We run warehouses where goods stand on legged racks, and people now walk to them. We want a low-profile mobile robot that drives under a rack, lifts it and carries it to the picker; we shall run and repair the fleet ourselves.

1. Payload 1000 kg, rack included. Its centre may lie 90 mm off the rack's middle and 900 mm above the floor.
2. Racks are 1.0 m square outside, with legs at the corners and 900 mm clear between them both ways. Their undersides are 275 to 290 mm high. Lifted feet must clear the floor by 15 mm.
3. Under a lifted rack, the robot must turn on the spot while the rack keeps its heading: a quarter turn within 4 s.
4. At least 1.8 m/s empty and 1.0 m/s loaded, stopping within 2 m.
5. Dry, dusty concrete indoors, 5 to 40 °C, friction 0.5 or more, with steps of up to 4 mm at joints.
6. Code marks lie on the floor, and one is under the middle of each rack. The robot must read both and stop within 15 mm of a floor mark.
7. At least 5.5 hours between charges, driving loaded half of the time. Our docks give 48 V and 30 A through two contacts, 118 mm above the floor and 40 mm apart, which push with up to 100 N together. A full charge may take 2 hours.
8. People enter the zone only when the fleet stands. Even so, the robot must stop for obstacles, on touch at either end, and by hand at either end.
9. One of our fitters must get the battery out within 30 minutes with hand tools. A dead robot must be freed from one end, without lifting it.
10. Own mass 230 kg at most, for our workshop hoists.
11. About 1,000 robots a year.

The designer's answer:

**What the rack leaves me**

The rack sets the envelope. At 254 mm high the robot passes 21 mm under the lowest rack. A stroke of 60 brings the load face to 314, which lifts the highest rack by 24. At 820 wide it has 40 mm on each side between the legs.

Turning under a lifted rack is the harder limit. The legs' inner corners lie 450 × √2 = 636 mm from the middle. I round both ends of the 1150 mm body, so that it sweeps a radius of 600 and clears the legs by 36. The drive axle's middle, the lift and the turntable lie on one vertical axis, so the rack stays put while the body turns.

Gross mass is about 1200 kg. The load cases are a centred load, a load at its limits during a stop, and a 4 mm step.

**Keeping the drive wheels on the floor**

Two driven wheels in the middle and four casters make six contacts. A rigid chassis could hang its drive wheels over a 4 mm hollow. Sprung drive wheels fail differently. A loaded stop at 0.7 m/s² takes 840 N, which at friction 0.5 needs 1.7 kN on the wheels. The empty robot weighs only about 2 kN, so such springs would leave little of it on its casters.

I therefore share the load by levers. Each side has a rocker with a drive wheel at one end and a rear caster at the other, pivoted 170 mm behind the axle and 215 before the caster. The front casters sit on a swing axle 450 mm ahead. The chassis thus stands on three pivots. The wheels take 215/385 of the rockers' share, which is 450/620 of the whole: 41 %, or 2.4 kN each. Grip grows with the load. The 840 N stop needs a friction of 0.19 with a centred load, as weight shifts forwards, and an estimated 0.33 with the load at its limits.

The nearest edge of the pivot triangle is 170 mm behind the middle. An offset of 90, plus 900 × 0.4/9.81 = 37 in a start, stays inside it.

Each wheel has a 750 W servo and a 15:1 reducer. Rated torque is 34 N m, or 680 N for the pair at a radius of 100 mm. Starting at 0.4 m/s² takes 480 N, and rolling at an assumed 1.5 % takes 180. At 3000 rpm the robot does 2.1 m/s. I run it at 2.0 empty and 1.2 loaded.

**Lifting ten kilonewtons in a flat body**

Payload, lift frame and plate make about 10.3 kN. A scissor with 500 mm arms, folded to 80 mm between pivots, would need 10.3/tan 9.2° = 64 kN from its actuator. Four screws tied by a chain would fit, but give the fitters four nuts that wear in dust.

I choose two cross shafts with bell cranks. Arms of 90 mm swing 19.5° either way and raise the frame level through four links. Two tie rods make the rear shaft follow the front one. A crank of 44 mm and a connecting rod drive a twin lever of 130. The rod carries 10.3 × 90/130 = 7.1 kN at a square angle, and about 7.6 at worst. That is 7.6 × 44 = 334 N m at the crank. The servo gives 2.4 × 250 × 0.85 = 510 N m, and the reducer is rated for 550 N m and 12 kN. The crank turns about 160° at 12 rpm, so a lift takes 2.2 s. At both ends of the stroke rod and crank are nearly in line, so holding a rack takes little torque.

The links carry no side load, so two 30 mm posts guide the frame. The turntable's peak of 600 N m puts 1.7 kN on each, 75 mm above its socket with the lift raised: 47 MPa in 42CrMo4.

The shafts run in spherical bearings, and so do the rod's ends, because welded walls lean a little. The lift reducer sits in a 20 mm cheek plate, and the rod pushes 48 mm to one side of it. Every lift twists that plate and its weld.

**Turning the rack, with a view through the middle**

A 1000 kg rack 1.0 m square has about 167 kg m² of inertia. Reaching 60°/s in 1.5 s takes 117 N m. A 400 W servo, a 30:1 angle reducer and a pinion of 18 teeth on a ring of 120 give 215. A quarter turn then takes 3 s.

The slewing ring's bore of 236 mm stays open. Two code readers stand back to back beneath it, one looking down through the floor plate and one up through a pane under the load plate's opening. Nothing on the plate is wired, so it can turn endlessly.

**Making a thousand a year**

- The chassis is mostly laser-cut S355, its main plates set by tenons in the floor plate and welded. Post sockets, pivots and the lift reducer's seat are cut after welding, when the plates have finished moving.
- The rockers are sand-cast in ductile iron, symmetrical about the parting, so one pattern serves both sides. The lift frame is sand-cast in A356 and brought to T6, with drafted walls and filleted corners.
- The load plate is routed from 18 mm 6061, solid in the middle where a rack's beams bend it, and pocketed to a 5 mm skin further out.
- Levers, links and rods are laser-cut, then milled where thickness matters. Pins are turned, hardened and ground.
- Top covers and lift hood are vacuum-formed ABS, being large and simple. Fascias, bands, side panels and arches are moulded, as they carry bosses and flanges. The bumpers are pressed EPDM.

**Power, stopping and cables**

The docks fix 48 V. A 35 Ah battery holds 1680 Wh. Controls and brakes take 120 W, and rolling loaded for half of the time about 115. Using 90 % at that mean of 235 W gives 6.4 hours.

A safety controller watches two stop buttons, two bumpers, the scanner's fields and the wheels' speed. It stops the robot on its motors, then removes torque and sets the brakes. A bumper gives 10 mm, so backwards and creeping, speed is held to 0.05 m/s: 3 mm to trip, 4 in 80 ms and 2 to brake.

Drives hang on the left wall and controllers on the right, each pair on an aluminium plate that passes heat to the steel. Slack loops, clipped to the floor plate, feed the rockers and the lift frame. Edge guards line the cable windows.

**Building it and getting back in**

Bumpers, swing axle, cameras and posts go into the welded chassis first, then the shafts, lift drive and lift frame. Rockers, wheels, electrics and skins follow, then battery and covers. The load plate goes on last and comes off first, at any height of the lift. Eight plate screws, four in the rear cover, four in the battery and seven plugs free the 16 kg pack.

A dead robot may have lost its safety controller or its wheel drive, so its release needs neither. A key switch at the tail stays turned, and leads 24 V from a socket to the wheels' brakes through nothing but contacts and diodes; the lift's brake stays set. Two brakes of about 12 W take 1 A, where the contacts bear 3. Diodes and leads cost about 2 V, which is within the usual 10 %. The supply comes with the fleet. Its lead is 3 m long and has a button, which a fitter standing clear holds down; when he lets go, the brakes set.

Towing eyes on the sides would sit some 395 mm in, out of reach under a rack. Two keyholes in the floor plate, 95 mm in from the tail, therefore take flat hooks with headed pegs, which also come with the fleet. Neither hooks nor supply are in the model yet. The hooks are to be 19 mm high and slide in under the plate, which is 25 above the floor. Rolling takes 180 N. A 4 mm step takes about 1.9 kN from a standstill, so there a truck must pull; all on one 12 mm peg, that is 40 MPa in the plate.

For hoisting, four M10 eye bolts go into the toothed ring.

**Check against the brief**

1. Payload: met by calculation for a single lift. The cast frame's arms are estimated at 90 MPa with the load at its limits, against a yield of 165; to be tested. Their fatigue must be worked out before release, and the arms thickened if it governs.
2. Rack: entry met, with 21 mm under the lowest. The highest is lifted by 24, which leaves 9 for sag and lean; to be tested.
3. Turning: met; 36 mm to the legs, or 21 after a stop 15 mm off the middle, and 3 s by calculation.
4. Speed: met, 2.0 and 1.2 m/s. An empty stop takes 2²/(2 × 1.3) plus 0.16 = 1.7 m, and a loaded one 1.1.
5. Floor: steps are to be tested, and taken rolling. From a standstill, the rear casters need about 1.9 kN at a 4 mm step and the wheels' peak is 2.0, so I don't promise that. If a robot stalls at a step, its controller therefore backs it off by 0.6 m. It creeps 0.4 of that, and gains about 0.4 m/s on the rest. At 0.05 m/s backwards and creeping, this costs about 20 s; the distance is to be tested. Heat at 40 °C, charging at 5 °C and wear by dust are to be tested; there is no fan.
6. Reading and stopping at marks: to be tested.
7. Running time: 6.4 h by calculation, if the robot stands for the other half. Driving empty then, at 2.0 m/s, adds about 40 W and leaves about 5.5 h, before starts and lifts. So this isn't shown; the whole duty must be summed, and a larger battery drawn if it falls short. Charging takes 31.5 Ah/30 A = 1.05 h plus the taper; to be tested. The contacts match your docks' height and spacing, and 100 N at 87 mm bends their 120 × 4 mm steel bracket to 27 MPa, against a yield of 355: met.
8. Stopping: provided, but not for low obstacles ahead. The scanner sees one level, about 165 mm up; what lies lower meets the bumper at full speed, with 10 mm of give against a stop of up to 1.7 m. This stays open until the nose gets a sensor for them. The scanner is not safety-rated, looks only forwards, sees 55° either way and misses the ground just before the corners, so the robot creeps the first 0.4 m of a start. Backwards, only the bumper guards, at 0.05 m/s. All this depends on your closed zones.
9. Battery in 30 minutes: to be tested. Release from the tail: met by calculation, even if the safety controller and the wheel drive are dead, as 1 A from the socket frees the wheels and the keyholes bear the 1.9 kN of a step; hooks and supply are still to be drawn, and the release tested with them.
10. Mass: met by calculation. A sum by groups gives 208 kg, 22 below the limit; the first one must be weighed.
11. Volume: the processes suit it; not costed.

Two more weak spots remain. The cheek's weld needs a fatigue test. On spring brakes alone, with the load near its limits, I estimate a friction need of about 0.5, so a wheel may slide a little. The distance and swerve are still to be calculated, and the brakes' torque changed if either is too great.

design.py (build123d, millimetres) builds the pieces and their assembly, and ends with product, the parts list, where each made piece names the folder of its shop programs. Its other words: bodies: what moves as one, the first standing still; joins: how the copies of a body hold; joints: a tree, each at 0 in the pose drawn; stops: copies that meet at the end of a range; loops: pins that close a linkage; couples: gears, screws, belts and cables; rolls: how it runs on the floor; cables: drawn only; order: each copy with the way it comes from, and how far; show: about six seconds of the product at work; along: threaded on before the wire is fixed; carries: the load of its use; yearly: how many are made in a year; spec: the ratings, loads, sizes and flows of such a product; drives: what moves each axis; tools: tool points with their payload. Part 1 of 5:

FILE: design.py
"""Low under-rack lifting robot for 1000 kg. The nose points to -y, the axle lies along x, the floor is z = 0."""

import functools
import math
import re
from collections import defaultdict, namedtuple

from build123d import *


LENGTH, WIDTH, HEIGHT = 1150, 820, 254
CLEARANCE = 25  # under the floor plate
STROKE = 60
PAYLOAD_KG = 1000

# Outlines in plan: half width, half length, radius of the ends, radius of the corners.
BUMPER_PLAN = (408, LENGTH / 2, 715, 80)  # turns within a circle of 1200
SKIN_PLAN = (404, 558, 750, 110)  # 10 or more inside the bumper, from the nose to well round each corner
PLATE_PLAN = (385, 515, 780, 200)
HUMP_PLAN = (344, 372, 1500, 90)

# Skin
SKIN_T, SEAM, LEAN = 3, 0.5, 6  # wall, gap between neighbours, inward lean in degrees
SKIN_Z, BAND_TOP = 68, 90
FRONT_RIM, STEP_RIM, REAR_RIM = 190, 176, 146  # lower edges of the top covers
STEP_Y = (-290, -255)
DECK, REAR_DECK = 216, 176
FRONT_SHOULDER, REAR_SHOULDER, SHOULDER_R = (199, 20), (162, 16), 12  # height of the knee, width of the slope
HUMP_SLOPE = 22
FASCIA_HALF, FLANGE_IN, LIP_IN, FLANGE_DRAFT = 333, 41, 26, 0.6
RECESS_IN, RECESS_HALF, LEDGE_Z = 21, 306, (95, 115)
SCANNER_FRAME = (78, 102, 556, 14)  # half width, lower edge, front, corner radius
SCANNER_MOUTH = (116, 117, 181, 498)  # width, lower and upper edge, inner end
STOP_X, STOP_Z, STOP_POCKET, POCKET_DEEP = -262, 155, (56, 52), 5
DISPLAY_X, DISPLAY_Z, DISPLAY_WINDOW, DISPLAY_EARS = -158, 155, (84, 52), (96, 34)
DISPLAY_BOSS, DISPLAY_PILOT = 13, 8.2
BUTTON_X, BUTTON_Z = (178, 213), 154
REAR_SWITCH_X, REAR_SWITCH_Z, REAR_SWITCH_IN, REAR_POCKET = 235, 118, 24, (50, 49)
CHARGE_WINDOW, SERVICE_X = (124, 36), 132
LAMP_X, LAMP_NOTCH, LAMP_SCREW_IN, LAMP_EAR_Z = 290, (28, 13), 23, 75
BAND_SCREW_X, BAND_SCREW_IN, BAND_BOSS_Z = (82, 302), 31, 69
PANEL_BOSS_Y, PANEL_BOSS_Z, PANEL_SEAT_X = (175, 360), (86, 128), 380
TRIM_T, TRIM_END_Y, TRIM_IN, BROW_HALF = 2.5, -452, 37, 82
ARCH_Z, ARCH_R, ARCH_FACE_X, ARCH_INNER_X, ARCH_GAP = 98, 119, 405, 321, 2
ARCH_NOTCH = 40  # half width of the covers' notch over the wheel
ARCH_EAR_Y = 136
DISC_R, DISC_SCREW_R, DISC_SCREWS = 86, 38, 6
BUMPER_TOP, BUMPER_DEEP, BUMPER_RIBS, BUMPER_SETBACK = 66, 33, 3, 1.5  # the middle rib stands before the others
BUMPER_LEG, BUMPER_LIP, LIP_W, LIP_SQUEEZE, CLAMP_STRIP = 3.5, 12, 44, 0.5, (30, 5)
RIBBON, FOAM_T, BUMPER_SCREW_ANGLES, CORNER_SCREW_ANGLE = (14, 3.5), 16, (5, 15, 24), 25
SILL_T, SILL_Y, SILL_FOOT_X, SILL_UPRIGHT_TOP = 3, (123, 394), (350, 372), 140
SILL_FOOT_END, SILL_SCREW_X, SILL_SCREW_Y = 325, 366, (150, 204, 290)
PLATE_T, PLATE_BEVELS, PLATE_OPENING, PLATE_SLOT, PLATE_SLOT_Y = 18, (2, 5), 115, (130, 44), 450  # bevels: above, below
PLATE_SCREW_R, PLATE_SCREWS, PLATE_COUNTERBORE = 160, 8, (20, 7)
PLATE_SKIN, PLATE_RIM, PLATE_CORE, PLATE_SPOKES, PLATE_SPOKE_W, PLATE_POCKET_R, PLATE_PILOT = 5, 22, (760, 480), 16, 26, 11, 2
PANE_D, PANE_T, PANE_SCREW_R, PANE_THREAD = 160, 5, 70, 9
WHEEL_D, WHEEL_W, TRACK = 200, 50, 740
AXLE_Z, WHEEL_TRAVEL = WHEEL_D / 2, 10

# Chassis
FLOOR_T = 4
FLOOR_TOP = CLEARANCE + FLOOR_T
RAIL_T, RAIL_H, RAIL_LEAD_HOLE = 3, 35, 8
WALL_X, WALL_T, WALL_Y, TAB_T = 258, 5, (-430, 311), 5
WALL_OUT, WALL_TOP = WALL_X + WALL_T, DECK - SKIN_T - TAB_T
TENON, TENON_PLAY = 30, 0.2  # tabs that locate the upright plates in slots of the floor
WALL_TENON_Y, CROSS_TENON_X, FRONT_TENON_X, PIVOT_TENON_Y, CHEEK_TENON_Y = (-180, 200), (-120, 120), (-200, 200), (150,), (-335, -255)
FRONT_BULKHEAD_Y, CROSS_RIB_Y, REAR_BULKHEAD_Y = -375, 86, WALL_Y[1]  # their front faces
CROSS_RIB_T, BEAM, BEAM_Z = 10, (60, 3, 6), 66  # the guide beam: side, wall, corner radius; its underside
CABLE_WINDOW, CABLE_WINDOW_Z, WALL_WINDOW_Y, CROSS_WINDOW_X = (28, 8), 48, -286, 150  # a window's height and corner radius
WALL_WINDOW_W, CROSS_WINDOW_W = 150, 80
CRANK_WINDOW, DRIVER_WAY, PIN_WAY = 78, 14, 32  # in the walls, for a driver and for the frame pins
GUARD_T, GUARD_LIP = 1.5, 3
BRIDGE_Z, BRIDGE_T, BRIDGE_NOSE_Y = 128, 8, -481
TOW_AT, TOW_KEYHOLE = (215, 460), (24, 14, 20)  # in the floor, near the tail: round hole, width of the slot, and how far it runs toward the tail
PROP_Y, PROP_HEIGHTS, PROP_BACK = -478.3, (56, 36), 8  # 1 behind the stop button's pocket; outside and between the tines
COVER_TAB = (26, 30)
COVER_SCREW_X, FRONT_SCREW_Y, REAR_SCREW_Y = 272, (-400, -220, -40), (60, 270)
CAMERA_WINDOW, DOWEL_WAY, DOWEL_PRESS = 70, 4.1, 0.02

# Running gear
WHEEL_WEB_X, WHEEL_BOLT_R, WHEEL_BOLTS = (377, 387), 31.5, 6
CASTER_D, CASTER_W, CASTER_GAP, CASTER_TRAIL, CASTER_H = 75, 23, 14, 18, 105
CASTER_PLATE, CASTER_HOLES, CASTER_ROOM = (100, 80, 6), (80, 60), 67
FRONT_CASTER = (100, -450)
SWING_AXLE, SWING_HUB, SWING_NOTCH, AXLE_LUG = (310, 80, 15), 40, 66, (50, 8)
ROCKER_X, ROCKER_T, ROCKER_RING_R, ROCKER_HUB = 295, 20, 74, (48, 58)
ROCKER_UNDER, ROCKER_PAD_T, REAR_CASTER_Y = 68, 15, 385
PIVOT, PIVOT_D, PIVOT_PLATE_T = (170, 85), 25, 8  # the wheels take 56 % of what the rockers bear, and 41 % of the whole
PIVOT_PLATE_X = 2 * ROCKER_X - WALL_OUT
ROCKER_SWING = 2.7  # a wheel rises or drops 13 against the casters
HUB_SHIM, HUB_FLOAT = (PIVOT_D, 35, 1), 0.5  # DIN 988, at each end of a hub; 0.2 to 2 thick, picked to suit the welded gap
KEEPER_GAP = 2  # a rocker's pin is pressed in; its circlip is a keeper, and stands off the wall by more than the weldment strays

# Servos: flange, spigot, bolt circle, screw, shaft, length behind the flange
BIG_SERVO, SMALL_SERVO = (80, 70, 90, 6, 19, 150), (60, 50, 70, 5, 14, 135)
REDUCER_PILOT, REDUCER_FLANGE, REDUCER_BOLT_R, REDUCER_BOLTS, REDUCER_FLANGE_T, REDUCER_OUTPUT = 110, 145, 65, 8, 8, 84
WHEEL_REDUCER = (WHEEL_WEB_X[0] - ROCKER_X - ROCKER_T / 2 - REDUCER_FLANGE_T, 132)  # from the output face to the flange, and to the servo
LIFT_REDUCER = (28, 157)
WHEEL_RATIO, LIFT_RATIO, TURN_RATIO = 15, 250, 30

# Spherical plain bearings to ISO 12240-1: bore, ball, outside, widths of outer and inner ring, the inner ring's neck; the shoulder's bore, the snap ring's groove
Bearing = namedtuple("Bearing", "bore ball seat ring width neck shoulder groove")
BALL_JOINT, SHAFT_BEARING = Bearing(20, 29, 35, 12, 20, 25, 31, 36.2), Bearing(30, 40.7, 47, 18, 22, 34, 42, 48.5)  # series W and series E
SEAT_PRESS, SNAP_RING, WIDE_GROOVE = 0.02, (2.3, 1.5), 1.6  # the middle of N7; a snap ring's width and thickness, and its groove's width

# Lift
SHAFT_Y, SHAFT_Z, SHAFT_HEX, SHAFT_FLOAT = (-98, 272), 85, 36, 2.5  # the left bearing floats so far either way
BLOCK, BLOCK_SCREWS, BLOCK_SCREW_Z, BLOCK_SHOULDER = (76, 90, 30), (52, 60), 78, 7.5  # width, height, thickness; pattern and its middle
CRANK_X, CRANK_T, HUB_R, EYE_R = 205, 20, 34, 20  # CRANK_X: inner face of a bell crank
LIFT_ARM, TIE_ARM = 90, 85
LEVER_ARM, LEVER_T, LEVER_ANGLE, LEVER_TURN, LEVER_SPACER = 130, 14, 52.5, 60, (50, 4)  # from the lift arm: the eye, and the hexagon
LINK_T, LINK_EYE_R, LINK_L = 15, 19, 80
CONROD_L, CONROD_T, CONROD_EYE_R = 144, 18, 24
PIN_D, PIN_COLLAR, PIN_PRESS, PIN_PLAY = 20, (28, 2), 0.04, 0.04
LUG_Y = 185
CRANK_AT, CRANK_R, CRANK_BOLT_R, OUTPUT_SPIGOT = (-295, 106), 44, 31.5, (30, 4)
OUTPUT_X, CRANK_WEB, CRANK_SHOULDER = 90, (44, 15, 17), (24, 3)  # web: radii round axis and pin, thickness
CHEEK_T, CHEEK_X, CHEEK_TAB_Z = 20, OUTPUT_X - LIFT_REDUCER[0], 108
POST_X, POST_Y, POST_D, POST_TOP, POST_PRESS, POST_PLAY = 180, 100, 30, 227, 0.04, 0.1
SOCKET, POST_SEAT, GUIDE_BUSH_Z = (45, 64, 20), 56, 134  # socket: outside, height, vent
FRAME_TOP, FRAME_UNDER, FRAME_STOCK, FRAME_DRAFT = 201, 158, 3, 1.5
FRAME_RING, FRAME_BEAM_X, FRAME_BEAM_W, FRAME_ARM_W, FRAME_CLAMP_Y = (110, 148), 185, 32, 30, 65
FRAME_FILLET, FRAME_BLENDS = 3, (10, 18)  # inside corners: level ones; upright ones, and those at the arms' roots
FORK_CHEEK, FORK_SLOT, FORK_ROOT, FORK_PAD = 16, 16, 22, (57, 56)  # root: above the pin
HOOD_HALF, HOOD_Y, HOOD_Z, HOOD_CORNER, HOOD_DRAFT, HOOD_GAP = 254, (-238, 306), (158, 232), 30, 3, 3
HOOD_SCREWS = (372, 300)
LIMIT_SWITCHES, SWITCH_WAY = [(-152, 47), (-152, 123)], 12.5

# Turntable
MODULE, RING_TEETH, PINION_TEETH, BACKLASH = 3, 120, 18, 0.15
RING_Z, RING_BORE, RING_RACE, RING_REGISTER, RING_BOLT_R, RING_BOLTS = 204, 236, 290, 346, 129, 12
RING_TEETH_Z = (208, 226)
PINION_ANGLE, PINION_Z, PINION_HUB, PINION_BORE = 81, (190, 207, 227), 40, 20
TURN_SEAT_Z, TURN_PILOT, TURN_BOLT_R, TURN_INPUT = 172, 80, 50, (66, 88)  # input: out from the axis, down from the seat
KEY = (6, 25, 2.8)  # DIN 6885 A 6 x 6: width, length, depth in the hub
HOME_SWITCH = (165, 118)  # radius, angle

# Electrics
SHEET_T, SHEET_R = 3, 3
BATTERY, BATTERY_Y, BATTERY_SEAT_Z, BATTERY_SCREWS = (350, 168, 138), 322, 90, (388, 60)
BATTERY_RAIL_X, CLINCH_NUT = (150, 179, 207), (11, 4, 8.7, 0.9)  # body and shank: diameter, height
CONTACT_Y, CONTACT_SCREW_SPAN, CONTACT_SEAT, CONTACT_T, CONTACT_FOOT_Y = 506, 96, 7, 4, 521
CAMERA_TOP, CAMERA_SPAN, CAMERA_W, CAMERA_SCREWS, CAMERA_FOOT_SCREWS = 133, 84, 76, (62, 44), (48, 116)
SCANNER_Y, SCANNER_Z, SCANNER_SCREWS, SCANNER_SEAT_X = BRIDGE_NOSE_Y - SHEET_T, 149, (40, 10), 66
HEAT_PLATE, HEAT_PLATE_AT, UNIT_PITCH, UNIT_SCREWS = (242, 138, 5), (-290, 136), 112, (70, 60)
BOARD, BOARD_AT, BOARD_SCREWS, BOARD_T, BOARD_LIFT = (110, 66), (-165, -408), (100, 56), 1.6, 10
POWER_Y, CONVERTER_X, FUSE_X, CONTACTOR_X, CONTACTOR_H, TERMINAL_PITCH = -408, -42, 72, (166, 226), 58, 26
ANTENNA_AT = [(side * 100, -456) for side in (1, -1)]
SPEAKER_AT = (-322, -400)
CLIP_W, CLIP_T, CLIP_SCREW, CLIP_END, WASHER_T = 10, 1.2, 8, 13, 0.8  # screw and end: from the cable's side
CLIPS = {  # cable's diameter, place, heading, the side of the screw
    "left power": (12, (121, -186), 0, 1), "left encoder": (5, (52, -140), -90, -1), "right power": (12, (-31, -204), 0, -1), "right encoder": (5, (-52, -140), -90, 1),
    "turn power": (10, (111, 150), 0, 1), "turn encoder": (5, (-10, 196), 0, 1), "home": (4, (20, 140), 0, 1),
}

# Holes
CLEAR = {3: 3.4, 4: 4.5, 5: 5.5, 6: 6.6, 8: 9, 10: 11, 12: 13.5}
PITCH = {3: 0.5, 4: 0.7, 5: 0.8, 6: 1, 8: 1.25, 10: 1.5, 12: 1.75}
PILOT = {2.9: 2.4, 4.2: 3.4}  # for tapping screws in ABS
LEAD_IN = 0.5  # at the mouth of a bore and the end of a spigot
UP, DOWN = (Align.CENTER, Align.CENTER, Align.MIN), (Align.CENTER, Align.CENTER, Align.MAX)
BOTH = (1, -1)


def tan(degrees):
    return math.tan(math.radians(degrees))


def polar(radius, degrees, centre=(0, 0)):
    return (centre[0] + radius * math.cos(math.radians(degrees)), centre[1] + radius * math.sin(math.radians(degrees)))


def circle_of(radius, count, start=0, centre=(0, 0)):
    return [polar(radius, start + 360 * k / count, centre) for k in range(count)]


def grid(across, along, centre=(0, 0)):
    return [(centre[0] + i * across / 2, centre[1] + j * along / 2) for i in BOTH for j in BOTH]


def level(z):
    return Plane.XY.offset(z)


def side_plane(x):
    """Sketches on it are drawn in y and z; it faces +x."""
    return Plane.YZ.offset(x)


def end_plane(y):
    """Sketches on it are drawn in x and z; it faces -y."""
    return Plane.XZ.offset(-y)


def corner_centre(plan):
    half, nose, bow, corner = plan
    return half - corner, math.sqrt((bow - corner) ** 2 - (half - corner) ** 2) - (bow - nose)


def bow_angle(plan):
    """Half the angle that the arc of an end spans."""
    return math.degrees(math.asin(corner_centre(plan)[0] / (plan[2] - plan[3])))


def end_line(plan, inset=0):
    """The rear end of an outline, from side to side."""
    _, nose, bow, corner = plan
    (x, y), turn = corner_centre(plan), bow_angle(plan)
    with BuildLine() as line:
        CenterArc((x, y), corner - inset, 0, 90 - turn)
        CenterArc((0, nose - bow), bow - inset, 90 - turn, 2 * turn)
        CenterArc((-x, y), corner - inset, 90 + turn, 90 - turn)
    return line.wire()


def outline(plan, inset=0, z=0):
    x, y = plan[0] - inset, corner_centre(plan)[1]
    with BuildSketch(level(z)) as sketch:
        with BuildLine():
            add(end_line(plan, inset))
            mirror(about=Plane.XZ)
            for side in BOTH:
                Line((side * x, -y), (side * x, y))
        make_face()
    return sketch.sketch


def lean(z):
    """How far the skin has leant in at this height."""
    return (z - SKIN_Z) * tan(LEAN)


BOW_Y = SKIN_PLAN[2] - SKIN_PLAN[1]  # centre of the nose's arc


def nose_y(x, inset):
    return BOW_Y - math.sqrt((SKIN_PLAN[2] - inset) ** 2 - x**2)


def nose_plane(x, inset, z):
    """Touches the nose at x, and faces out."""
    out = Vector(x, nose_y(x, inset) - BOW_Y, 0).normalized()
    return Plane((x, nose_y(x, inset), z), x_dir=(-out.Y, out.X, 0), z_dir=out)


def round_nose(section, half_angle=30):
    """A section of (inset, z) points, swung along the nose."""
    with BuildPart() as swung:
        with BuildSketch(Plane.YZ):
            Polygon(*[(inset - SKIN_PLAN[1], z) for inset, z in section], align=None)
        revolve(axis=Axis((0, BOW_Y, 0), (0, 0, 1)), revolution_arc=2 * half_angle)
    return swung.part.rotate(Axis((0, BOW_Y, 0), (0, 0, 1)), -half_angle)


def bore_at(places, diameter, length):
    """Round holes, to be subtracted, centred on planes or points."""
    with BuildPart() as holes:
        with Locations(*places):
            Cylinder(diameter / 2, length)
    return holes.part


def lead_in(diameter):
    """The chamfer of a bore whose mouth is at z = 0 and looks up, to be subtracted."""
    return turned([(0, 0), (diameter / 2 + LEAD_IN, 0), (diameter / 2 - LEAD_IN, -2 * LEAD_IN), (0, -2 * LEAD_IN)])


def mouths(places, low, high):
    """Both ends of holes along z, each facing out."""
    return [Plane((x, y, z), x_dir=(1, 0, 0), z_dir=(0, 0, way)) for x, y in places for z, way in ((low, -1), (high, 1))]


def cored_pilot(screw, depth):
    """A moulded hole for a tapping screw, with draft; its mouth is at z = 0."""
    radius = PILOT[screw] / 2 + 0.05
    return Solid.make_cone(radius, radius - depth * tan(0.6), depth)


def sharp_corners(face):
    corners = []
    for vertex in face.vertices():
        a, b = [edge.tangent_at(Vector(vertex)) for edge in face.edges() if vertex in edge.vertices()]
        if abs(a.dot(b)) < 0.99:
            corners.append(vertex)
    return corners


def turned(points):
    """A section of (radius, z) points, swung about z."""
    with BuildPart() as body:
        with BuildSketch(Plane.XZ):
            Polygon(*points, align=None)
        revolve(axis=Axis.Z)
    return body.part


def folded(points, thickness, radius):
    """The section of a bent sheet, from its middle line."""
    with BuildLine() as middle:
        FilletPolyline(*points, radius=radius + thickness / 2)
    with BuildSketch() as section:
        for edge in middle.edges():
            trace(edge, thickness)
    return section.sketch


def belt(a, ra, b, rb):
    """Two circles and the tangents round them."""
    way = math.degrees(math.atan2(b[1] - a[1], b[0] - a[0]))
    spread = math.degrees(math.acos((ra - rb) / math.dist(a, b)))
    with BuildSketch() as shape:
        with BuildLine():
            CenterArc(a, ra, way + spread, 360 - 2 * spread)
            CenterArc(b, rb, way - spread, 2 * spread)
            for side in BOTH:
                Line(polar(ra, way + side * spread, a), polar(rb, way + side * spread, b))
        make_face()
    return shape.sketch


def gear_outline(teeth):
    """Involute teeth of 20 degrees; one points along x."""
    pitch = MODULE * teeth / 2
    base, tip, root = pitch * math.cos(math.radians(20)), pitch + MODULE, pitch - 1.25 * MODULE

    def half(radius):
        roll = math.acos(min(base / radius, 1))
        return math.degrees((math.pi * MODULE - 2 * BACKLASH) / (4 * pitch) + tan(20) - math.radians(20) - math.tan(roll) + roll)

    start = max(base, root + 0.4 * MODULE)
    radii = [start + (tip - start) * k / 4 for k in range(5)]
    foot = half(start) + math.degrees(0.45 * MODULE / root)
    with BuildLine() as tooth:
        for side in BOTH:
            flank = [polar(radius, side * half(radius)) for radius in radii]
            Spline(*flank) if base > root else ThreePointArc(*flank[::2])
            ThreePointArc(polar(root, side * foot), polar(root + 0.2 * MODULE, side * (half(start) + 0.27 * (foot - half(start)))), flank[0])
        ThreePointArc(*[polar(tip, side * half(tip)) for side in (-1, 0, 1)])
        ThreePointArc(polar(root, foot), polar(root, 180 / teeth), polar(root, 360 / teeth - foot))
    return Face(Wire([edge.rotate(Axis.Z, 360 * k / teeth) for k in range(teeth) for edge in tooth.edges()]))


# Places that several pieces share
CASTERS = [(side * FRONT_CASTER[0], FRONT_CASTER[1]) for side in BOTH] + [(side * ROCKER_X, REAR_CASTER_Y) for side in BOTH]
REDUCER_HOLES = circle_of(REDUCER_BOLT_R, REDUCER_BOLTS, 22.5)
PANE_SCREWS = circle_of(PANE_SCREW_R, 4, 45)
BRIDGE_TOP = BRIDGE_Z + BRIDGE_T
SWING_Z, SWING_RISE = CASTER_H - SWING_HUB / 2, SWING_HUB / 2 + SWING_AXLE[2]
AXLE_SWING = round(math.degrees(math.asin((BRIDGE_Z - SWING_Z) / math.hypot(SWING_AXLE[0] / 2, SWING_RISE)) - math.atan2(SWING_RISE, SWING_AXLE[0] / 2)), 2)
ROCKER_BUSH = (PIVOT_D, 28, 21.5, 35)  # bore, seat, length, flange
HUB_END = (ROCKER_HUB[1] + ROCKER_BUSH[1] - PIVOT_D) / 2  # from a hub's middle to the face of a bush's flange
HUB_ROOM = HUB_END + HUB_SHIM[2] + HUB_FLOAT
AXLE_LUG_Y = FRONT_CASTER[1] + HUB_ROOM + AXLE_LUG[1]  # its rear face
POST_AT = [(side * POST_X, POST_Y) for side in BOTH]
TILT = math.degrees(math.asin(STROKE / 2 / LIFT_ARM))  # of the lift arms, lowered
LINK_FEET = [polar(LIFT_ARM, 180 + TILT, (y, SHAFT_Z)) for y in SHAFT_Y]
LUGS = [(y, foot[1] + math.sqrt(LINK_L**2 - (y - foot[0]) ** 2)) for y, foot in zip((-LUG_Y, LUG_Y), LINK_FEET)]
TIE_PINS = [polar(TIE_ARM, 90 + TILT, (y, SHAFT_Z)) for y in SHAFT_Y]
LEVER_PIN = polar(LEVER_ARM, 180 + TILT - LEVER_ANGLE, (SHAFT_Y[0], SHAFT_Z))
REACH = math.dist(CRANK_AT, LEVER_PIN)
CRANK_ANGLE = math.degrees(math.atan2(LEVER_PIN[1] - CRANK_AT[1], LEVER_PIN[0] - CRANK_AT[0]) - math.acos((CRANK_R**2 + REACH**2 - CONROD_L**2) / (2 * CRANK_R * REACH)))
CRANK_PIN = polar(CRANK_R, CRANK_ANGLE, CRANK_AT)
CRANK_BOLTS = circle_of(CRANK_BOLT_R, 8)[1:]
PINION_AT = polar(MODULE * (RING_TEETH + PINION_TEETH) / 2, PINION_ANGLE)
HOME_AT = polar(*HOME_SWITCH)
BLOCK_HOLES = [hole for y in SHAFT_Y for hole in grid(*BLOCK_SCREWS, (y, BLOCK_SCREW_Z))]
BLOCK_DOWEL_Z = BLOCK_SCREW_Z - BLOCK_SCREWS[1] / 2
HEAT_PLATE_HOLES = grid(2 * UNIT_PITCH, 114)
UNIT_HOLES = [hole for side in BOTH for hole in grid(*UNIT_SCREWS, (side * UNIT_PITCH / 2, 0))]
SILL_SCREWS = [(side * SILL_SCREW_X, end * y) for side in BOTH for end in BOTH for y in SILL_SCREW_Y]
CAMERA_DOWELS = [(0, end * CAMERA_FOOT_SCREWS[1] / 2) for end in BOTH]
CLIP_SCREWS = [polar(d / 2 + CLIP_SCREW, heading + 90 * side, at) for d, at, heading, side in CLIPS.values()]
SPEAKER_SCREWS = [(SPEAKER_AT[0] + side * 31, SPEAKER_AT[1]) for side in BOTH]
SCANNER_SEATS = [(side * SCANNER_SEAT_X, BRIDGE_Z + BRIDGE_T / 2) for side in BOTH]
CONTACT_FEET = [(side * CONTACT_SCREW_SPAN / 2, CONTACT_FOOT_Y) for side in BOTH]
POWER_EAR = 29  # fuse holder, contactors and converter have two ears each, fore and aft
POWER_SCREWS = [(x, POWER_Y + end * POWER_EAR) for x in (CONVERTER_X, FUSE_X, *CONTACTOR_X) for end in BOTH]


# ---------------------------------------------------------------- Skin

@functools.cache
def shoulder_form(shoulder, deck, depth=0, foot=REAR_RIM - 20):
    """A top cover as a solid, so deep under its outer face."""
    knee, width = shoulder
    slope = width / (deck - knee)
    wall, bevel = depth * math.hypot(1, tan(LEAN)), depth * math.hypot(1, slope)
    knee_z = knee - (bevel - wall) / (slope - tan(LEAN))
    rows = [(lean(foot) + wall, foot), (lean(knee_z) + wall, knee_z), (lean(knee) + width + bevel - slope * depth, deck - depth)]
    with BuildPart() as form:
        loft([outline(SKIN_PLAN, *row) for row in rows], ruled=True)
        fillet([edge for edge in form.edges().filter_by(Plane.XY) if edge.center().Z > foot + 1], SHOULDER_R - depth)
    return form.part


def front_form(depth=0):
    return shoulder_form(FRONT_SHOULDER, DECK, depth)


@functools.cache
def rear_form(depth=0):
    """The low rear deck, with the hump over the lift."""
    wall = depth * math.hypot(1, tan(HUMP_SLOPE))
    heights = (REAR_DECK - 10, DECK - depth)
    with BuildPart() as form:
        loft([outline(HUMP_PLAN, (z - REAR_DECK) * tan(HUMP_SLOPE) + wall, z) for z in heights], ruled=True)
        fillet(form.edges().group_by(Axis.Z)[-1], SHOULDER_R - depth)
        add(shoulder_form(REAR_SHOULDER, REAR_DECK, depth))
        deck = form.faces().filter_by(Plane.XY).sort_by(Axis.Z)[1]
        fillet(deck.inner_wires()[0].edges(), SHOULDER_R / 2 + depth)
    return form.part


def cover_cutouts():
    """In plan: the opening for the lift's hood, and the notches over the wheels."""
    with BuildSketch() as cutouts:
        with Locations((0, sum(HOOD_Y) / 2)):
            RectangleRounded(2 * (HOOD_HALF + HOOD_GAP), HOOD_Y[1] - HOOD_Y[0] + 2 * HOOD_GAP, HOOD_CORNER + HOOD_GAP)
        with Locations(*[(side * (ARCH_INNER_X + 55 - SEAM), 0) for side in BOTH]):
            RectangleRounded(110, 2 * ARCH_NOTCH, 4)
    return cutouts.sketch


def arch_cutouts():
    with BuildPart() as drums:
        for side in BOTH:
            with BuildSketch(side_plane(side * ARCH_INNER_X)):
                with Locations((0, ARCH_Z)):
                    Circle(ARCH_R + ARCH_GAP)
            extrude(amount=side * 100)
    return drums.part


@functools.cache
def make_front_cover():
    with BuildPart() as cover:
        add(front_form())
        add(front_form(SKIN_T), mode=Mode.SUBTRACT)
        with BuildSketch(Plane.YZ):
            Polygon((-LENGTH, FRONT_RIM), (STEP_Y[0], FRONT_RIM), (STEP_Y[1], STEP_RIM), (-SEAM, STEP_RIM), (-SEAM, HEIGHT), (-LENGTH, HEIGHT), align=None)
        extrude(amount=WIDTH, both=True, mode=Mode.INTERSECT)
        extrude(cover_cutouts(), HEIGHT, mode=Mode.SUBTRACT)
        add(arch_cutouts(), mode=Mode.SUBTRACT)
        with Locations(*[(side * COVER_SCREW_X, y, DECK) for side in BOTH for y in FRONT_SCREW_Y]):
            Hole(CLEAR[6] / 2, 5)
    return cover.part


@functools.cache
def make_rear_cover():
    with BuildPart() as cover:
        add(rear_form())
        add(rear_form(SKIN_T), mode=Mode.SUBTRACT)
        with Locations((0, SEAM, REAR_RIM)):
            Box(WIDTH, LENGTH, HEIGHT, align=(Align.CENTER, Align.MIN, Align.MIN), mode=Mode.INTERSECT)
        extrude(cover_cutouts(), HEIGHT, mode=Mode.SUBTRACT)
        add(arch_cutouts(), mode=Mode.SUBTRACT)
        with Locations(*[(side * COVER_SCREW_X, y, DECK) for side in BOTH for y in REAR_SCREW_Y]):
            Hole(CLEAR[6] / 2, 5)
    return cover.part


@functools.cache
def trim_form(depth=0):
    """The silver trim as a solid, with its brow over the scanner."""
    front, top = -SCANNER_FRAME[2] - TRIM_T + depth, DECK + 1 - depth
    with BuildPart() as form:
        with BuildSketch(Plane.YZ) as brow:
            Polygon((front, FRONT_RIM - 5), (front + 1, FRONT_SHOULDER[0] + 2 - depth / 2), (front + 22 - depth / 2, top), (front + 60, top), (front + 60, FRONT_RIM - 5), align=None)
            fillet(brow.vertices().sort_by(Axis.X)[1:3], 8 - depth)
        extrude(amount=BROW_HALF + 10, both=True)
        with BuildSketch(end_plane(front)):
            with Locations((0, FRONT_RIM - 5)):
                Trapezoid(2 * (BROW_HALF - depth), 40, 76, align=(Align.CENTER, Align.MIN))
        extrude(amount=-70, mode=Mode.INTERSECT)
        add(front_form(depth - TRIM_T))
    return form.part


@functools.cache
def make_trim():
    with BuildPart() as trim:
        add(trim_form())
        add(trim_form(TRIM_T), mode=Mode.SUBTRACT)
        with BuildSketch(Plane.YZ):
            Polygon((-LENGTH, FRONT_RIM), (TRIM_END_Y, FRONT_RIM), (TRIM_END_Y - 12, DECK + 10), (-LENGTH, DECK + 10), align=None)
        extrude(amount=WIDTH, both=True, mode=Mode.INTERSECT)
        extrude(outline(SKIN_PLAN, TRIM_IN), HEIGHT, mode=Mode.SUBTRACT)
    return trim.part


def flange_z(inset):
    """The seat between band and fascia, which falls by the fascia's draft."""
    return BAND_TOP - inset * tan(FLANGE_DRAFT)


BAND_SCREWS = [(side * x, nose_y(x, BAND_SCREW_IN)) for side in BOTH for x in BAND_SCREW_X]
LAMP_PLANES = [nose_plane(side * LAMP_X, 0, SKIN_Z) for side in BOTH]
LAMP_SCREWS = [tuple(plane.from_local_coords((0, 0, -LAMP_SCREW_IN)))[:2] for plane in LAMP_PLANES]


@functools.cache
def make_band():
    """The orange band under a fascia; nose and tail take the same piece."""
    top = flange_z(lean(BAND_TOP))
    with BuildPart() as band:
        add(round_nose([(0, SKIN_Z), (lean(top), top), (FLANGE_IN, flange_z(FLANGE_IN)), (FLANGE_IN + 0.1, flange_z(FLANGE_IN) - SKIN_T), (lean(top - SKIN_T) + SKIN_T, top - SKIN_T), (SKIN_T, SKIN_Z)]))
        Box(2 * (FASCIA_HALF - SEAM), 2 * LENGTH, 2 * HEIGHT, mode=Mode.INTERSECT)
        for plane in LAMP_PLANES:
            with BuildSketch(plane):
                Trapezoid(*LAMP_NOTCH, 87, align=(Align.CENTER, Align.MIN))
            extrude(amount=6, both=True, mode=Mode.SUBTRACT)
        with Locations(*[(x, y, BAND_BOSS_Z) for x, y in BAND_SCREWS]):
            Cone(5, 5.3, BAND_TOP - BAND_BOSS_Z - 2, align=UP)
            Cone(CLEAR[5] / 2 + 0.25, CLEAR[5] / 2, BAND_TOP - BAND_BOSS_Z, align=UP, mode=Mode.SUBTRACT)
        with Locations(*[(x, y, LAMP_EAR_Z) for x, y in LAMP_SCREWS]):
            Cone(3.2, 3.4, BAND_TOP - LAMP_EAR_Z - 2, align=UP)
            add(cored_pilot(2.9, 11), mode=Mode.SUBTRACT)
    return band.part


def fascia_blank(top, depth):
    """The strip of skin between band and cover as a solid, so deep under its outer face."""
    low, high, back = BAND_TOP + depth, top - depth, 220
    rise = tan(FLANGE_DRAFT)
    return round_nose([(lean(low) + depth, low - (lean(low) + depth) * rise), (lean(high) + depth, high), (back, high + back * rise), (back, low - back * rise)])


def pocket_form(floor, pocket, depth):
    """A switch's pocket: its walls run along y, its floor faces out."""
    with BuildPart() as form:
        with BuildSketch(end_plane(floor.origin.Y + 20)):
            with Locations((floor.origin.X, floor.origin.Z)):
                RectangleRounded(pocket[0] + 2 * depth, pocket[1] + 2 * depth - 1, 5 + depth)
        extrude(amount=70, taper=-1)
        split(bisect_by=floor.offset(-depth), keep=Keep.TOP)
    return form.part


def trimmed_flanges(top):
    """What lies behind the flanges of a fascia."""
    return round_nose([(FLANGE_IN, 0), (FLANGE_IN, BAND_TOP + SKIN_T + 0.2), (230, BAND_TOP + SKIN_T + 0.2), (230, 0)], 31) + round_nose([(LIP_IN, HEIGHT), (LIP_IN, top - SKIN_T - 0.2), (230, top - SKIN_T - 0.2), (230, HEIGHT)], 31)


FASCIA_TOP, REAR_FASCIA_TOP = FRONT_RIM - SEAM, REAR_RIM - SEAM
STOP_PLANE = nose_plane(STOP_X, RECESS_IN + POCKET_DEEP, STOP_Z)
REAR_SWITCH_PLANES = [nose_plane(side * REAR_SWITCH_X, REAR_SWITCH_IN, REAR_SWITCH_Z) for side in BOTH]
SOCKET_PLANE, RELEASE_PLANE = [Plane(Location(nose_plane(side * SERVICE_X, lean(REAR_SWITCH_Z), REAR_SWITCH_Z)) * Rot(-LEAN, 0, 0)) for side in BOTH]
SWITCH_HOLE, BUTTON_HOLE, KEYWAY, KEYWAY_REACH = 22.3, 16.2, 3.2, 24.1  # IEC 60947-5-1 panel holes
KEYWAY_AT = (0, KEYWAY_REACH - (SWITCH_HOLE + KEYWAY) / 2)
DISPLAY_PLANE = nose_plane(DISPLAY_X, RECESS_IN + DISPLAY_BOSS, DISPLAY_Z)  # the ends of its four bosses
BUTTON_PLANES = [nose_plane(x, RECESS_IN, BUTTON_Z) for x in BUTTON_X]


@functools.cache
def fascia_form(depth=0):
    """The front fascia as a solid: a long recess over a ledge, the scanner's frame and mouth, the stop button's pocket."""
    half, low, front, corner = SCANNER_FRAME
    wide, sill, lintel, inner = SCANNER_MOUTH
    lip = FASCIA_TOP - SKIN_T + (HEIGHT if depth else 0)
    with BuildPart() as recess:
        add(round_nose([(-5, LEDGE_Z[0] - 6 - 1.45 * depth), (RECESS_IN + depth, LEDGE_Z[1] - 0.45 * depth), (RECESS_IN + depth, lip - 0.4), (-5, lip)]))
        with BuildSketch():
            edge = (RECESS_HALF + depth, nose_y(RECESS_HALF, RECESS_IN) + 0.8 * depth)
            Polygon(*[(side * (edge[0] + dx), edge[1] + dy) for side in BOTH for dx, dy in ((-20, 8), (100, -40), (100, -200))[::side]], align=None)
        extrude(amount=2 * HEIGHT, mode=Mode.INTERSECT)
    with BuildPart() as frame:
        with BuildSketch(end_plane(depth - front)) as face:
            with Locations((0, low + depth)):
                Rectangle(2 * (half - depth), FASCIA_TOP - 1 - low - 2 * depth, align=(Align.CENTER, Align.MIN))
            fillet(face.vertices().group_by(Axis.Y)[0], corner - depth)
            fillet(face.vertices().group_by(Axis.Y)[-1], 6 - depth)
        extrude(amount=-32, taper=-1)
        fillet(frame.edges().group_by(Axis.Y)[0], 4.5 - depth)
    with BuildPart() as form:
        add(fascia_blank(FASCIA_TOP, depth))
        add(recess.part, mode=Mode.SUBTRACT)
        add(frame.part)
        add(pocket_form(STOP_PLANE, STOP_POCKET, depth), mode=Mode.SUBTRACT)
        with BuildSketch(end_plane(-inner + (0 if depth else 1))):
            with Locations((0, (sill + lintel) / 2)):
                RectangleRounded(wide + 2 * depth - 2, lintel - sill + 2 * depth - 2, 7 + depth)
        extrude(amount=70, taper=-1, mode=Mode.SUBTRACT)
    return form.part


def keyed_hole():
    """A 22 mm panel hole; its keyway keeps a switch from turning"""
    with BuildPart() as hole:
        Cylinder(SWITCH_HOLE / 2, 10)
        with Locations(KEYWAY_AT):
            Cylinder(KEYWAY / 2, 10)
    return hole.part


def display_window():
    with BuildPart() as window:
        with BuildSketch(end_plane(nose_y(DISPLAY_X, RECESS_IN) + 16)):
            with Locations((DISPLAY_X, DISPLAY_Z)):
                RectangleRounded(*DISPLAY_WINDOW, 2)
        extrude(amount=32, taper=-1)
    return window.part


@functools.cache
def fascia_moulding():
    with BuildPart() as bosses:
        for u, v in grid(*DISPLAY_EARS):
            end = DISPLAY_PLANE.from_local_coords((u, v, 0))
            with BuildSketch(end_plane(end.Y + 2)):
                with Locations((end.X - 0.6, end.Z)):
                    SlotOverall(7.6, 5.6)
            extrude(amount=2 + end.Y - nose_y(end.X, RECESS_IN + 1.5), taper=-1)
        split(bisect_by=DISPLAY_PLANE, keep=Keep.TOP)
    with BuildPart() as fascia:
        add(fascia_form())
        add(fascia_form(SKIN_T), mode=Mode.SUBTRACT)
        Box(2 * (FASCIA_HALF - SEAM), 2 * LENGTH, 2 * HEIGHT, mode=Mode.INTERSECT)
        add(trimmed_flanges(FASCIA_TOP), mode=Mode.SUBTRACT)
        add(bosses.part)
        add(display_window(), mode=Mode.SUBTRACT)
    return fascia.part


@functools.cache
def make_fascia():
    with BuildPart() as fascia:
        add(fascia_moulding())
        with Locations(*[(x, y, BAND_TOP) for x, y in BAND_SCREWS]):
            Cylinder(CLEAR[5] / 2, 10, mode=Mode.SUBTRACT)
        with Locations(*BUTTON_PLANES):
            Cylinder(BUTTON_HOLE / 2, 12, mode=Mode.SUBTRACT)
        with Locations(STOP_PLANE):
            add(keyed_hole(), mode=Mode.SUBTRACT)
        with Locations(DISPLAY_PLANE):
            with Locations(*grid(*DISPLAY_EARS)):
                Cylinder(PILOT[2.9] / 2, DISPLAY_PILOT, align=UP, mode=Mode.SUBTRACT)
    return fascia.part


@functools.cache
def rear_fascia_form(depth=0):
    with BuildPart() as form:
        add(fascia_blank(REAR_FASCIA_TOP, depth))
        for floor in REAR_SWITCH_PLANES:
            add(pocket_form(floor, (REAR_POCKET[0], HEIGHT) if depth else REAR_POCKET, depth), mode=Mode.SUBTRACT)
    return form.part


@functools.cache
def rear_fascia_moulding():
    """Drawn as a nose and turned round: pockets for stop button and isolator, a window for the charging contacts"""
    with BuildPart() as fascia:
        add(rear_fascia_form())
        add(rear_fascia_form(SKIN_T), mode=Mode.SUBTRACT)
        Box(2 * (FASCIA_HALF - SEAM), 2 * LENGTH, 2 * HEIGHT, mode=Mode.INTERSECT)
        add(trimmed_flanges(REAR_FASCIA_TOP), mode=Mode.SUBTRACT)
        with BuildSketch(end_plane(nose_y(0, 20))):
            with Locations((0, REAR_SWITCH_Z)):
                RectangleRounded(*CHARGE_WINDOW, 5)
        extrude(amount=25, taper=-1, mode=Mode.SUBTRACT)
    return fascia.part


@functools.cache
def make_rear_fascia():
    with BuildPart() as fascia:
        add(rear_fascia_moulding())
        with Locations(*REAR_SWITCH_PLANES, SOCKET_PLANE, RELEASE_PLANE):
            add(keyed_hole(), mode=Mode.SUBTRACT)
        with Locations(*[(x, y, BAND_TOP) for x, y in BAND_SCREWS]):
            Cylinder(CLEAR[5] / 2, 10, mode=Mode.SUBTRACT)
    return fascia.part


@functools.cache
def skin_form(depth=0):
    with BuildPart() as form:
        loft([outline(SKIN_PLAN, lean(z) + depth, z) for z in (0, HEIGHT)], ruled=True)
    return form.part


def side_panel(end, rim):
    """An orange panel on the +x side, from the wheel arch round the corner; rim is its upper edge in (y, z)."""
    with BuildPart() as panel:
        add(skin_form())
        with BuildSketch(side_plane(FASCIA_HALF)):
            Polygon((0, SKIN_Z), (end * LENGTH, SKIN_Z), *[(y, z - SEAM) for y, z in rim], align=None)
            with Locations((0, ARCH_Z)):
                Circle(ARCH_R + SEAM + 0.3, mode=Mode.SUBTRACT)
                Rectangle(2 * (ARCH_R + SEAM + 0.3), ARCH_Z, align=(Align.CENTER, Align.MAX), mode=Mode.SUBTRACT)
        extrude(amount=100, dir=(1, 0, 0), mode=Mode.INTERSECT)
        add(skin_form(SKIN_T), mode=Mode.SUBTRACT)
        for y in PANEL_BOSS_Y:
            for z in PANEL_BOSS_Z:
                with Locations(side_plane(PANEL_SEAT_X)):
                    with Locations((end * y, z)):
                        high = SKIN_PLAN[0] - lean(z) - SKIN_T - PANEL_SEAT_X
                        Cone(4, 4.3, high + SKIN_T / 2, align=UP)
                        add(cored_pilot(4.2, high), mode=Mode.SUBTRACT)
    return panel.part


@functools.cache
def make_left_front_panel():
    return side_panel(-1, [(-LENGTH, FRONT_RIM), (STEP_Y[0], FRONT_RIM), (STEP_Y[1], STEP_RIM), (0, STEP_RIM)])


@functools.cache
def make_left_rear_panel():
    return side_panel(1, [(LENGTH, REAR_RIM), (0, REAR_RIM)])


def other_hand(piece):
    with BuildPart() as mirrored:
        add(piece)
        mirror(about=Plane.YZ, mode=Mode.REPLACE)
    return mirrored.part


def make_right_front_panel():
    return other_hand(make_left_front_panel())


def make_right_rear_panel():
    return other_hand(make_left_rear_panel())


ARCH_EARS = [(end * ARCH_EAR_Y, z) for end in BOTH for z in PANEL_BOSS_Z]


@functools.cache
def arch_form(depth=0):
    with BuildPart() as form:
        with BuildSketch(side_plane(ARCH_FACE_X - depth)):
            with Locations((0, ARCH_Z - 100)):
                SlotCenterToCenter(200, 2 * (ARCH_R - depth), rotation=90)
        extrude(amount=-130, taper=-1)
        fillet(form.edges().group_by(Axis.X)[-1], 7 - depth)
    return form.part


def arch_extent():
    """Seen along y: the arch is shallow beside the wheel and reaches in over it."""
    return [(WIDTH, CLEARANCE), (PANEL_SEAT_X, CLEARANCE + 0.5), (PANEL_SEAT_X, SILL_UPRIGHT_TOP + 3), (ARCH_INNER_X, REAR_DECK - 8), (ARCH_INNER_X, HEIGHT), (WIDTH, HEIGHT)]


@functools.cache
def make_wheel_arch():
    with BuildPart() as arch:
        add(arch_form())
        with BuildSketch(side_plane(PANEL_SEAT_X)):
            with Locations((0, sum(PANEL_BOSS_Z) / 2)):
                RectangleRounded(2 * ARCH_EAR_Y + 16, PANEL_BOSS_Z[1] - PANEL_BOSS_Z[0] + 16, 8)
        extrude(amount=SKIN_T, taper=1)
        add(arch_form(SKIN_T), mode=Mode.SUBTRACT)
        with BuildSketch(Plane.XZ):
            Polygon(*arch_extent(), align=None)
        extrude(amount=200, both=True, mode=Mode.INTERSECT)
        with BuildSketch(side_plane(ARCH_FACE_X - 5)):
            with Locations((0, AXLE_Z + WHEEL_TRAVEL - 60)):
                SlotCenterToCenter(120, 2 * (DISC_R + 3), rotation=90)
        extrude(amount=10, mode=Mode.SUBTRACT)
        with Locations(side_plane(PANEL_SEAT_X)):
            with Locations(*ARCH_EARS):
                Cone(4.3, 4, 13, align=UP)
                add(cored_pilot(4.2, 13), mode=Mode.SUBTRACT)
    return arch.part


DISC_HIGH, DISC_RIM = WIDTH / 2 - WHEEL_WEB_X[1], (TRACK + WHEEL_W) / 2 + SEAM - WHEEL_WEB_X[1]


@functools.cache
def disc_form(depth=0, foot=DISC_RIM):
    """The wheel disc as a solid, on the wheel's web at z = 0: a flat middle, a shallow cone, a rounded rim, six screw wells."""
    top = DISC_HIGH - depth
    with BuildPart() as form:
        with BuildSketch(Plane.XZ) as section:
            Polygon((0, foot), (DISC_R - depth + (DISC_RIM - foot) * tan(2), foot), (DISC_R - depth - 0.6, top - 3), (56, top), (0, top), align=None)
            fillet(section.vertices().sort_by(Axis.X)[-2], 5 - depth)
        revolve(axis=Axis.Z)
        with Locations(*[(x, y, SKIN_T - depth) for x, y in circle_of(DISC_SCREW_R, DISC_SCREWS, 30)]):
            Cone(4.3 + depth * 0.8, 5 + depth * 0.8, DISC_HIGH + depth, align=UP, mode=Mode.SUBTRACT)
    return form.part


@functools.cache
def make_wheel_disc():
    with BuildPart() as disc:
        add(disc_form())
        with Locations(*circle_of(DISC_SCREW_R, DISC_SCREWS, 30)):
            Cone(6.7, 7.4, DISC_HIGH - 1, align=UP)
        with Locations(*[(x, y, SKIN_T) for x, y in circle_of(DISC_SCREW_R, DISC_SCREWS, 30)]):
            Cone(4.3, 5, DISC_HIGH, align=UP, mode=Mode.SUBTRACT)
            Cylinder(CLEAR[4] / 2, 10, mode=Mode.SUBTRACT)
        add(disc_form(SKIN_T, -5), mode=Mode.SUBTRACT)
    return disc.part


def along_bumper(section):
    """A sketch of (inset, z), swept round the rear end."""
    start = Plane((BUMPER_PLAN[0], corner_centre(BUMPER_PLAN)[1], 0), x_dir=(-1, 0, 0), z_dir=(0, 1, 0))
    with BuildPart() as swept:
        sweep(start * section, end_line(BUMPER_PLAN))
    return swept.part


BUMPER_MIDDLE = (CLEARANCE + BUMPER_TOP) / 2
STRIP_IN = BUMPER_DEEP - BUMPER_LEG + LIP_SQUEEZE - CLAMP_STRIP[1]  # the clamp strip's outer face
RIBBON_IN = STRIP_IN - RIBBON[1]
BUMPER_WALL = RIBBON_IN - FOAM_T
STRIP_Z, RIBBON_Z = [[BUMPER_MIDDLE + end * high / 2 for end in (-1, 1)] for high in (CLAMP_STRIP[0], RIBBON[0])]


def at_bumper_screws(strip):
    """What lies of a strip abreast of the screws."""
    with BuildPart() as lengths:
        with Locations(*[(seat.origin.X, 0, 0) for seat in on_bumper_line(BUMPER_DEEP)]):
            Box(LIP_W, 2 * LENGTH, HEIGHT)
        add(strip, mode=Mode.INTERSECT)
    return lengths.part


def bumper_windows(low):
    """Each pair of lips is moulded through a window in the lower leg."""
    return at_bumper_screws(bumper_strip(BUMPER_WALL, BUMPER_DEEP - BUMPER_LEG - BUMPER_WALL, low, BUMPER_TOP - BUMPER_LEG))


@functools.cache
def make_bumper():
    """Ribbed rubber channel with two inward lips at each screw; through a foam strip, which gives 10, its wall presses the ribbon switch against the clamp strip."""
    high = BUMPER_TOP - CLEARANCE
    middle, rib = BUMPER_MIDDLE, high / BUMPER_RIBS
    with BuildSketch() as section:
        with Locations((BUMPER_SETBACK, middle)):
            Rectangle(BUMPER_DEEP - BUMPER_SETBACK, high, align=(Align.MIN, Align.CENTER))
        fillet(section.vertices().group_by(Axis.X)[0], 5)
        with Locations((0, middle)):
            RectangleRounded(BUMPER_WALL, rib - 4, BUMPER_SETBACK, align=(Align.MIN, Align.CENTER))
        with Locations(*[(BUMPER_SETBACK, CLEARANCE + k * rib) for k in range(1, BUMPER_RIBS)]):
            Circle(2, mode=Mode.SUBTRACT)
        with Locations((BUMPER_WALL, middle)):
            Rectangle(BUMPER_DEEP, high - 2 * BUMPER_LEG, align=(Align.MIN, Align.CENTER), mode=Mode.SUBTRACT)
    with BuildPart() as bumper:
        add(along_bumper(section.sketch))
        for low in (CLEARANCE, BUMPER_TOP - BUMPER_LIP):
            add(at_bumper_screws(bumper_strip(BUMPER_DEEP - BUMPER_LEG, BUMPER_LEG, low, low + BUMPER_LIP)))
        add(bumper_windows(0), mode=Mode.SUBTRACT)
    return bumper.part


SILL_PATH = [(SILL_FOOT_X[0], FLOOR_TOP + SILL_T / 2), (SKIN_PLAN[0] - SILL_T / 2, FLOOR_TOP + SILL_T / 2), (SKIN_PLAN[0] - SILL_T / 2, SKIN_Z - SEAM - SILL_T / 2),
             (PANEL_SEAT_X - SILL_T / 2, SKIN_Z - SEAM - SILL_T / 2), (PANEL_SEAT_X - SILL_T / 2, SILL_UPRIGHT_TOP)]
SILL_UPRIGHT_HOLES = [(y, z) for y in (ARCH_EAR_Y, *PANEL_BOSS_Y) for z in PANEL_BOSS_Z]


@functools.cache
def make_sill():
    """Black sill behind the left wheel or before the right one; its upright carries panel and arch."""
    with BuildPart() as sill:
        extrude(end_plane(SILL_Y[1]) * folded(SILL_PATH, SILL_T, SILL_T), SILL_Y[1] - SILL_Y[0], dir=(0, -1, 0))
        with Locations((SILL_FOOT_X[1], SILL_FOOT_END, FLOOR_TOP)):
            Box(40, 100, 10, align=(Align.MAX, Align.MIN, Align.CENTER), mode=Mode.SUBTRACT)  # room for the caster
        with Locations(side_plane(PANEL_SEAT_X)):
            with Locations(*SILL_UPRIGHT_HOLES):
                Cylinder(2.5, 10, mode=Mode.SUBTRACT)
        with Locations(*[(SILL_SCREW_X, y, FLOOR_TOP) for y in SILL_SCREW_Y]):
            Cylinder(CLEAR[5] / 2, 10, mode=Mode.SUBTRACT)
    return sill.part


def make_mirrored_sill():
    return other_hand(make_sill())


@functools.cache
def hood_form(depth=0, foot=HOOD_Z[0] - 20):
    inset = (foot - HOOD_Z[0]) * tan(HOOD_DRAFT) + depth
    with BuildPart() as form:
        with BuildSketch(level(foot)):
            with Locations((0, sum(HOOD_Y) / 2)):
                RectangleRounded(2 * (HOOD_HALF - inset), HOOD_Y[1] - HOOD_Y[0] - 2 * inset, HOOD_CORNER - inset)
        extrude(amount=HOOD_Z[1] - depth - foot, taper=HOOD_DRAFT)
        fillet(form.edges().group_by(Axis.Z)[-1], SHOULDER_R - depth)
    return form.part

HOOD_OPENING = RING_REGISTER + 2 * HOOD_GAP


def make_lift_hood():
    """Rides on the lift frame, and guards gears and links."""
    with BuildPart() as hood:
        add(hood_form())
        add(hood_form(SKIN_T), mode=Mode.SUBTRACT)
        split(bisect_by=level(HOOD_Z[0]))
        with Locations(level(HOOD_Z[1])):
            Hole(HOOD_OPENING / 2, 10)
            with GridLocations(*HOOD_SCREWS, 2, 2):
                Hole(CLEAR[6] / 2, 10)
    return hood.part


@functools.cache
def plate_pockets():
    with BuildSketch() as pockets:
        add(outline(PLATE_PLAN, PLATE_RIM))
        SlotOverall(*PLATE_CORE, rotation=90, mode=Mode.SUBTRACT)
        with PolarLocations(0, PLATE_SPOKES):
            Rectangle(LENGTH, PLATE_SPOKE_W, align=(Align.MIN, Align.CENTER), mode=Mode.SUBTRACT)
        with Locations(*[(0, end * (PLATE_SLOT_Y - PLATE_SLOT[1] / 2 - PLATE_RIM + 100)) for end in BOTH]):
            Rectangle(PLATE_SLOT[0] + 2 * PLATE_RIM, 200, mode=Mode.SUBTRACT)
    return Sketch([Face(face.outer_wire().offset_2d(-PLATE_POCKET_R).offset_2d(PLATE_POCKET_R)) for face in pockets.faces()])


@functools.cache
def make_plate():
    """Load face at z = 0; solid in the middle, where a rack's beams bend it, and pocketed between spokes further out."""
    with BuildPart() as plate:
        extrude(outline(PLATE_PLAN), PLATE_T, dir=(0, 0, -1))
        for rim, bevel in zip((-1, 0), PLATE_BEVELS):
            chamfer(plate.edges().group_by(Axis.Z)[rim], bevel)
        with BuildSketch():
            Circle(PLATE_OPENING / 2)
            with Locations((0, PLATE_SLOT_Y)):
                RectangleRounded(*PLATE_SLOT, 11)
        extrude(amount=-PLATE_T, mode=Mode.SUBTRACT)
        extrude(level(-PLATE_SKIN) * plate_pockets(), PLATE_T, dir=(0, 0, -1), mode=Mode.SUBTRACT)
        with Locations((0, 0, -PLATE_T)):
            Cylinder(RING_REGISTER / 2 + 0.1, PLATE_PILOT, align=UP, mode=Mode.SUBTRACT)
            add(lead_in(RING_REGISTER + 0.2), rotation=(180, 0, 0), mode=Mode.SUBTRACT)
        with PolarLocations(PLATE_SCREW_R, PLATE_SCREWS):
            CounterBoreHole(CLEAR[10] / 2, PLATE_COUNTERBORE[0] / 2, PLATE_COUNTERBORE[1])
        with Locations(*[(x, y, PLATE_PILOT - PLATE_T) for x, y in PANE_SCREWS]):
            Cylinder(2, PANE_THREAD, align=UP, mode=Mode.SUBTRACT)
            Cylinder(3.3 / 2, PANE_THREAD + 2.1, align=UP, mode=Mode.SUBTRACT)
    return plate.part


def make_camera_pane():
    """Keeps dirt and fingers out of the plate's opening"""
    with BuildPart() as pane:
        Cylinder(PANE_D / 2, PANE_T, align=UP)
        with Locations(*PANE_SCREWS):
            Hole(CLEAR[4] / 2)
    return pane.part


# ---------------------------------------------------------------- Chassis: a weldment of laser-cut plates

STANDOFFS = [(end * x, end * y) for end in BOTH for x, y in BAND_SCREWS]
FLOOR_TAPS, COUNTERSINK = {4: SPEAKER_SCREWS + grid(*CAMERA_FOOT_SCREWS) + SILL_SCREWS + CLIP_SCREWS, 5: CONTACT_FEET}, 11.6
FLOOR_DOWELS = {4 - DOWEL_PRESS: CAMERA_DOWELS}
WALL_TAPS = {5: [(HEAT_PLATE_AT[0] + y, HEAT_PLATE_AT[1] + z) for y, z in HEAT_PLATE_HOLES]}
WALL_REAMS = {8: [(y, BLOCK_DOWEL_Z) for y in SHAFT_Y], PIVOT_D: [PIVOT]}
BRIDGE_TAPS = {3: grid(*BOARD_SCREWS, BOARD_AT), 4: POWER_SCREWS, 6: ANTENNA_AT}
AXLE_TAPS = {8: [hole for caster in CASTERS[:2] for hole in grid(*CASTER_HOLES, caster)]}
CHEEK_HOLES = [(CRANK_AT[0] + y, CRANK_AT[1] + z) for y, z in REDUCER_HOLES]


def plate_of(flat, thickness, *drilled):
    """A cut plate, with the holes that are drilled afterwards: {diameter: places}."""
    with BuildPart() as plate:
        extrude(flat, thickness, dir=(0, 0, 1))
        for holes in drilled:
            for diameter, places in holes.items():
                with Locations(*places):
                    Cylinder(diameter / 2, thickness, align=UP, mode=Mode.SUBTRACT)
    return plate.part


def tenons(places):
    with BuildSketch() as tabs:
        with Locations(*[(along, FLOOR_TOP) for along in places]):
            Rectangle(TENON, 2 * FLOOR_T - 1)
    return tabs.sketch


def window(along, heights, radius=8):
    with BuildSketch() as opening:
        with Locations((sum(along) / 2, sum(heights) / 2)):
            RectangleRounded(abs(along[1] - along[0]), heights[1] - heights[0], radius)
    return opening.sketch


def cable_window(along, width):
    with BuildSketch() as opening:
        with Locations((along, CABLE_WINDOW_Z)):
            RectangleRounded(width, *CABLE_WINDOW)
    return opening.sketch


def floor_flat():
    with BuildSketch() as flat:
        add(outline(BUMPER_PLAN, BUMPER_DEEP))
        Rectangle(2 * SKIN_PLAN[0], 2 * SILL_Y[1])
        for side in BOTH:
            add(window((side * (TRACK - WHEEL_W - 10) / 2, side * WIDTH), (-SILL_Y[0], SILL_Y[0])), mode=Mode.SUBTRACT)
            add(window((side * (ROCKER_X - 15), side * WIDTH), (-58, 58)), mode=Mode.SUBTRACT)
        with Locations(*CASTERS):
            Circle(CASTER_ROOM, mode=Mode.SUBTRACT)
        Circle(CAMERA_WINDOW / 2, mode=Mode.SUBTRACT)
        add(window((-120, 120), (BATTERY_Y + 22, BATTERY_Y + BATTERY[1] - 15), 20), mode=Mode.SUBTRACT)
        with Locations(SPEAKER_AT):
            with GridLocations(0, 10, 1, 4):
                SlotOverall(30, 5, mode=Mode.SUBTRACT)
        for side in BOTH:  # keyholes for the towing hooks
            with Locations((side * TOW_AT[0], TOW_AT[1])):
                Circle(TOW_KEYHOLE[0] / 2, mode=Mode.SUBTRACT)
            with Locations((side * TOW_AT[0], TOW_AT[1] + TOW_KEYHOLE[2] / 2)):
                SlotCenterToCenter(TOW_KEYHOLE[2], TOW_KEYHOLE[1], rotation=90, mode=Mode.SUBTRACT)
        with Locations(*[(side * (WALL_X + WALL_T / 2), y) for side in BOTH for y in WALL_TENON_Y]):
            Rectangle(WALL_T + TENON_PLAY, TENON + TENON_PLAY, mode=Mode.SUBTRACT)
        for places, front, thickness in ((CROSS_TENON_X, CROSS_RIB_Y, CROSS_RIB_T), (CROSS_TENON_X, REAR_BULKHEAD_Y, WALL_T), (FRONT_TENON_X, FRONT_BULKHEAD_Y, WALL_T)):
            with Locations(*[(x, front + thickness / 2) for x in places]):
                Rectangle(TENON + TENON_PLAY, thickness + TENON_PLAY, mode=Mode.SUBTRACT)
        with Locations(*[(CHEEK_X + CHEEK_T / 2, y) for y in CHEEK_TENON_Y]):
            Rectangle(CHEEK_T + TENON_PLAY, TENON + TENON_PLAY, mode=Mode.SUBTRACT)
        with Locations(*[(side * (PIVOT_PLATE_X + PIVOT_PLATE_T / 2), y) for side in BOTH for y in PIVOT_TENON_Y]):
            Rectangle(PIVOT_PLATE_T + TENON_PLAY, TENON + TENON_PLAY, mode=Mode.SUBTRACT)
    return flat.sketch
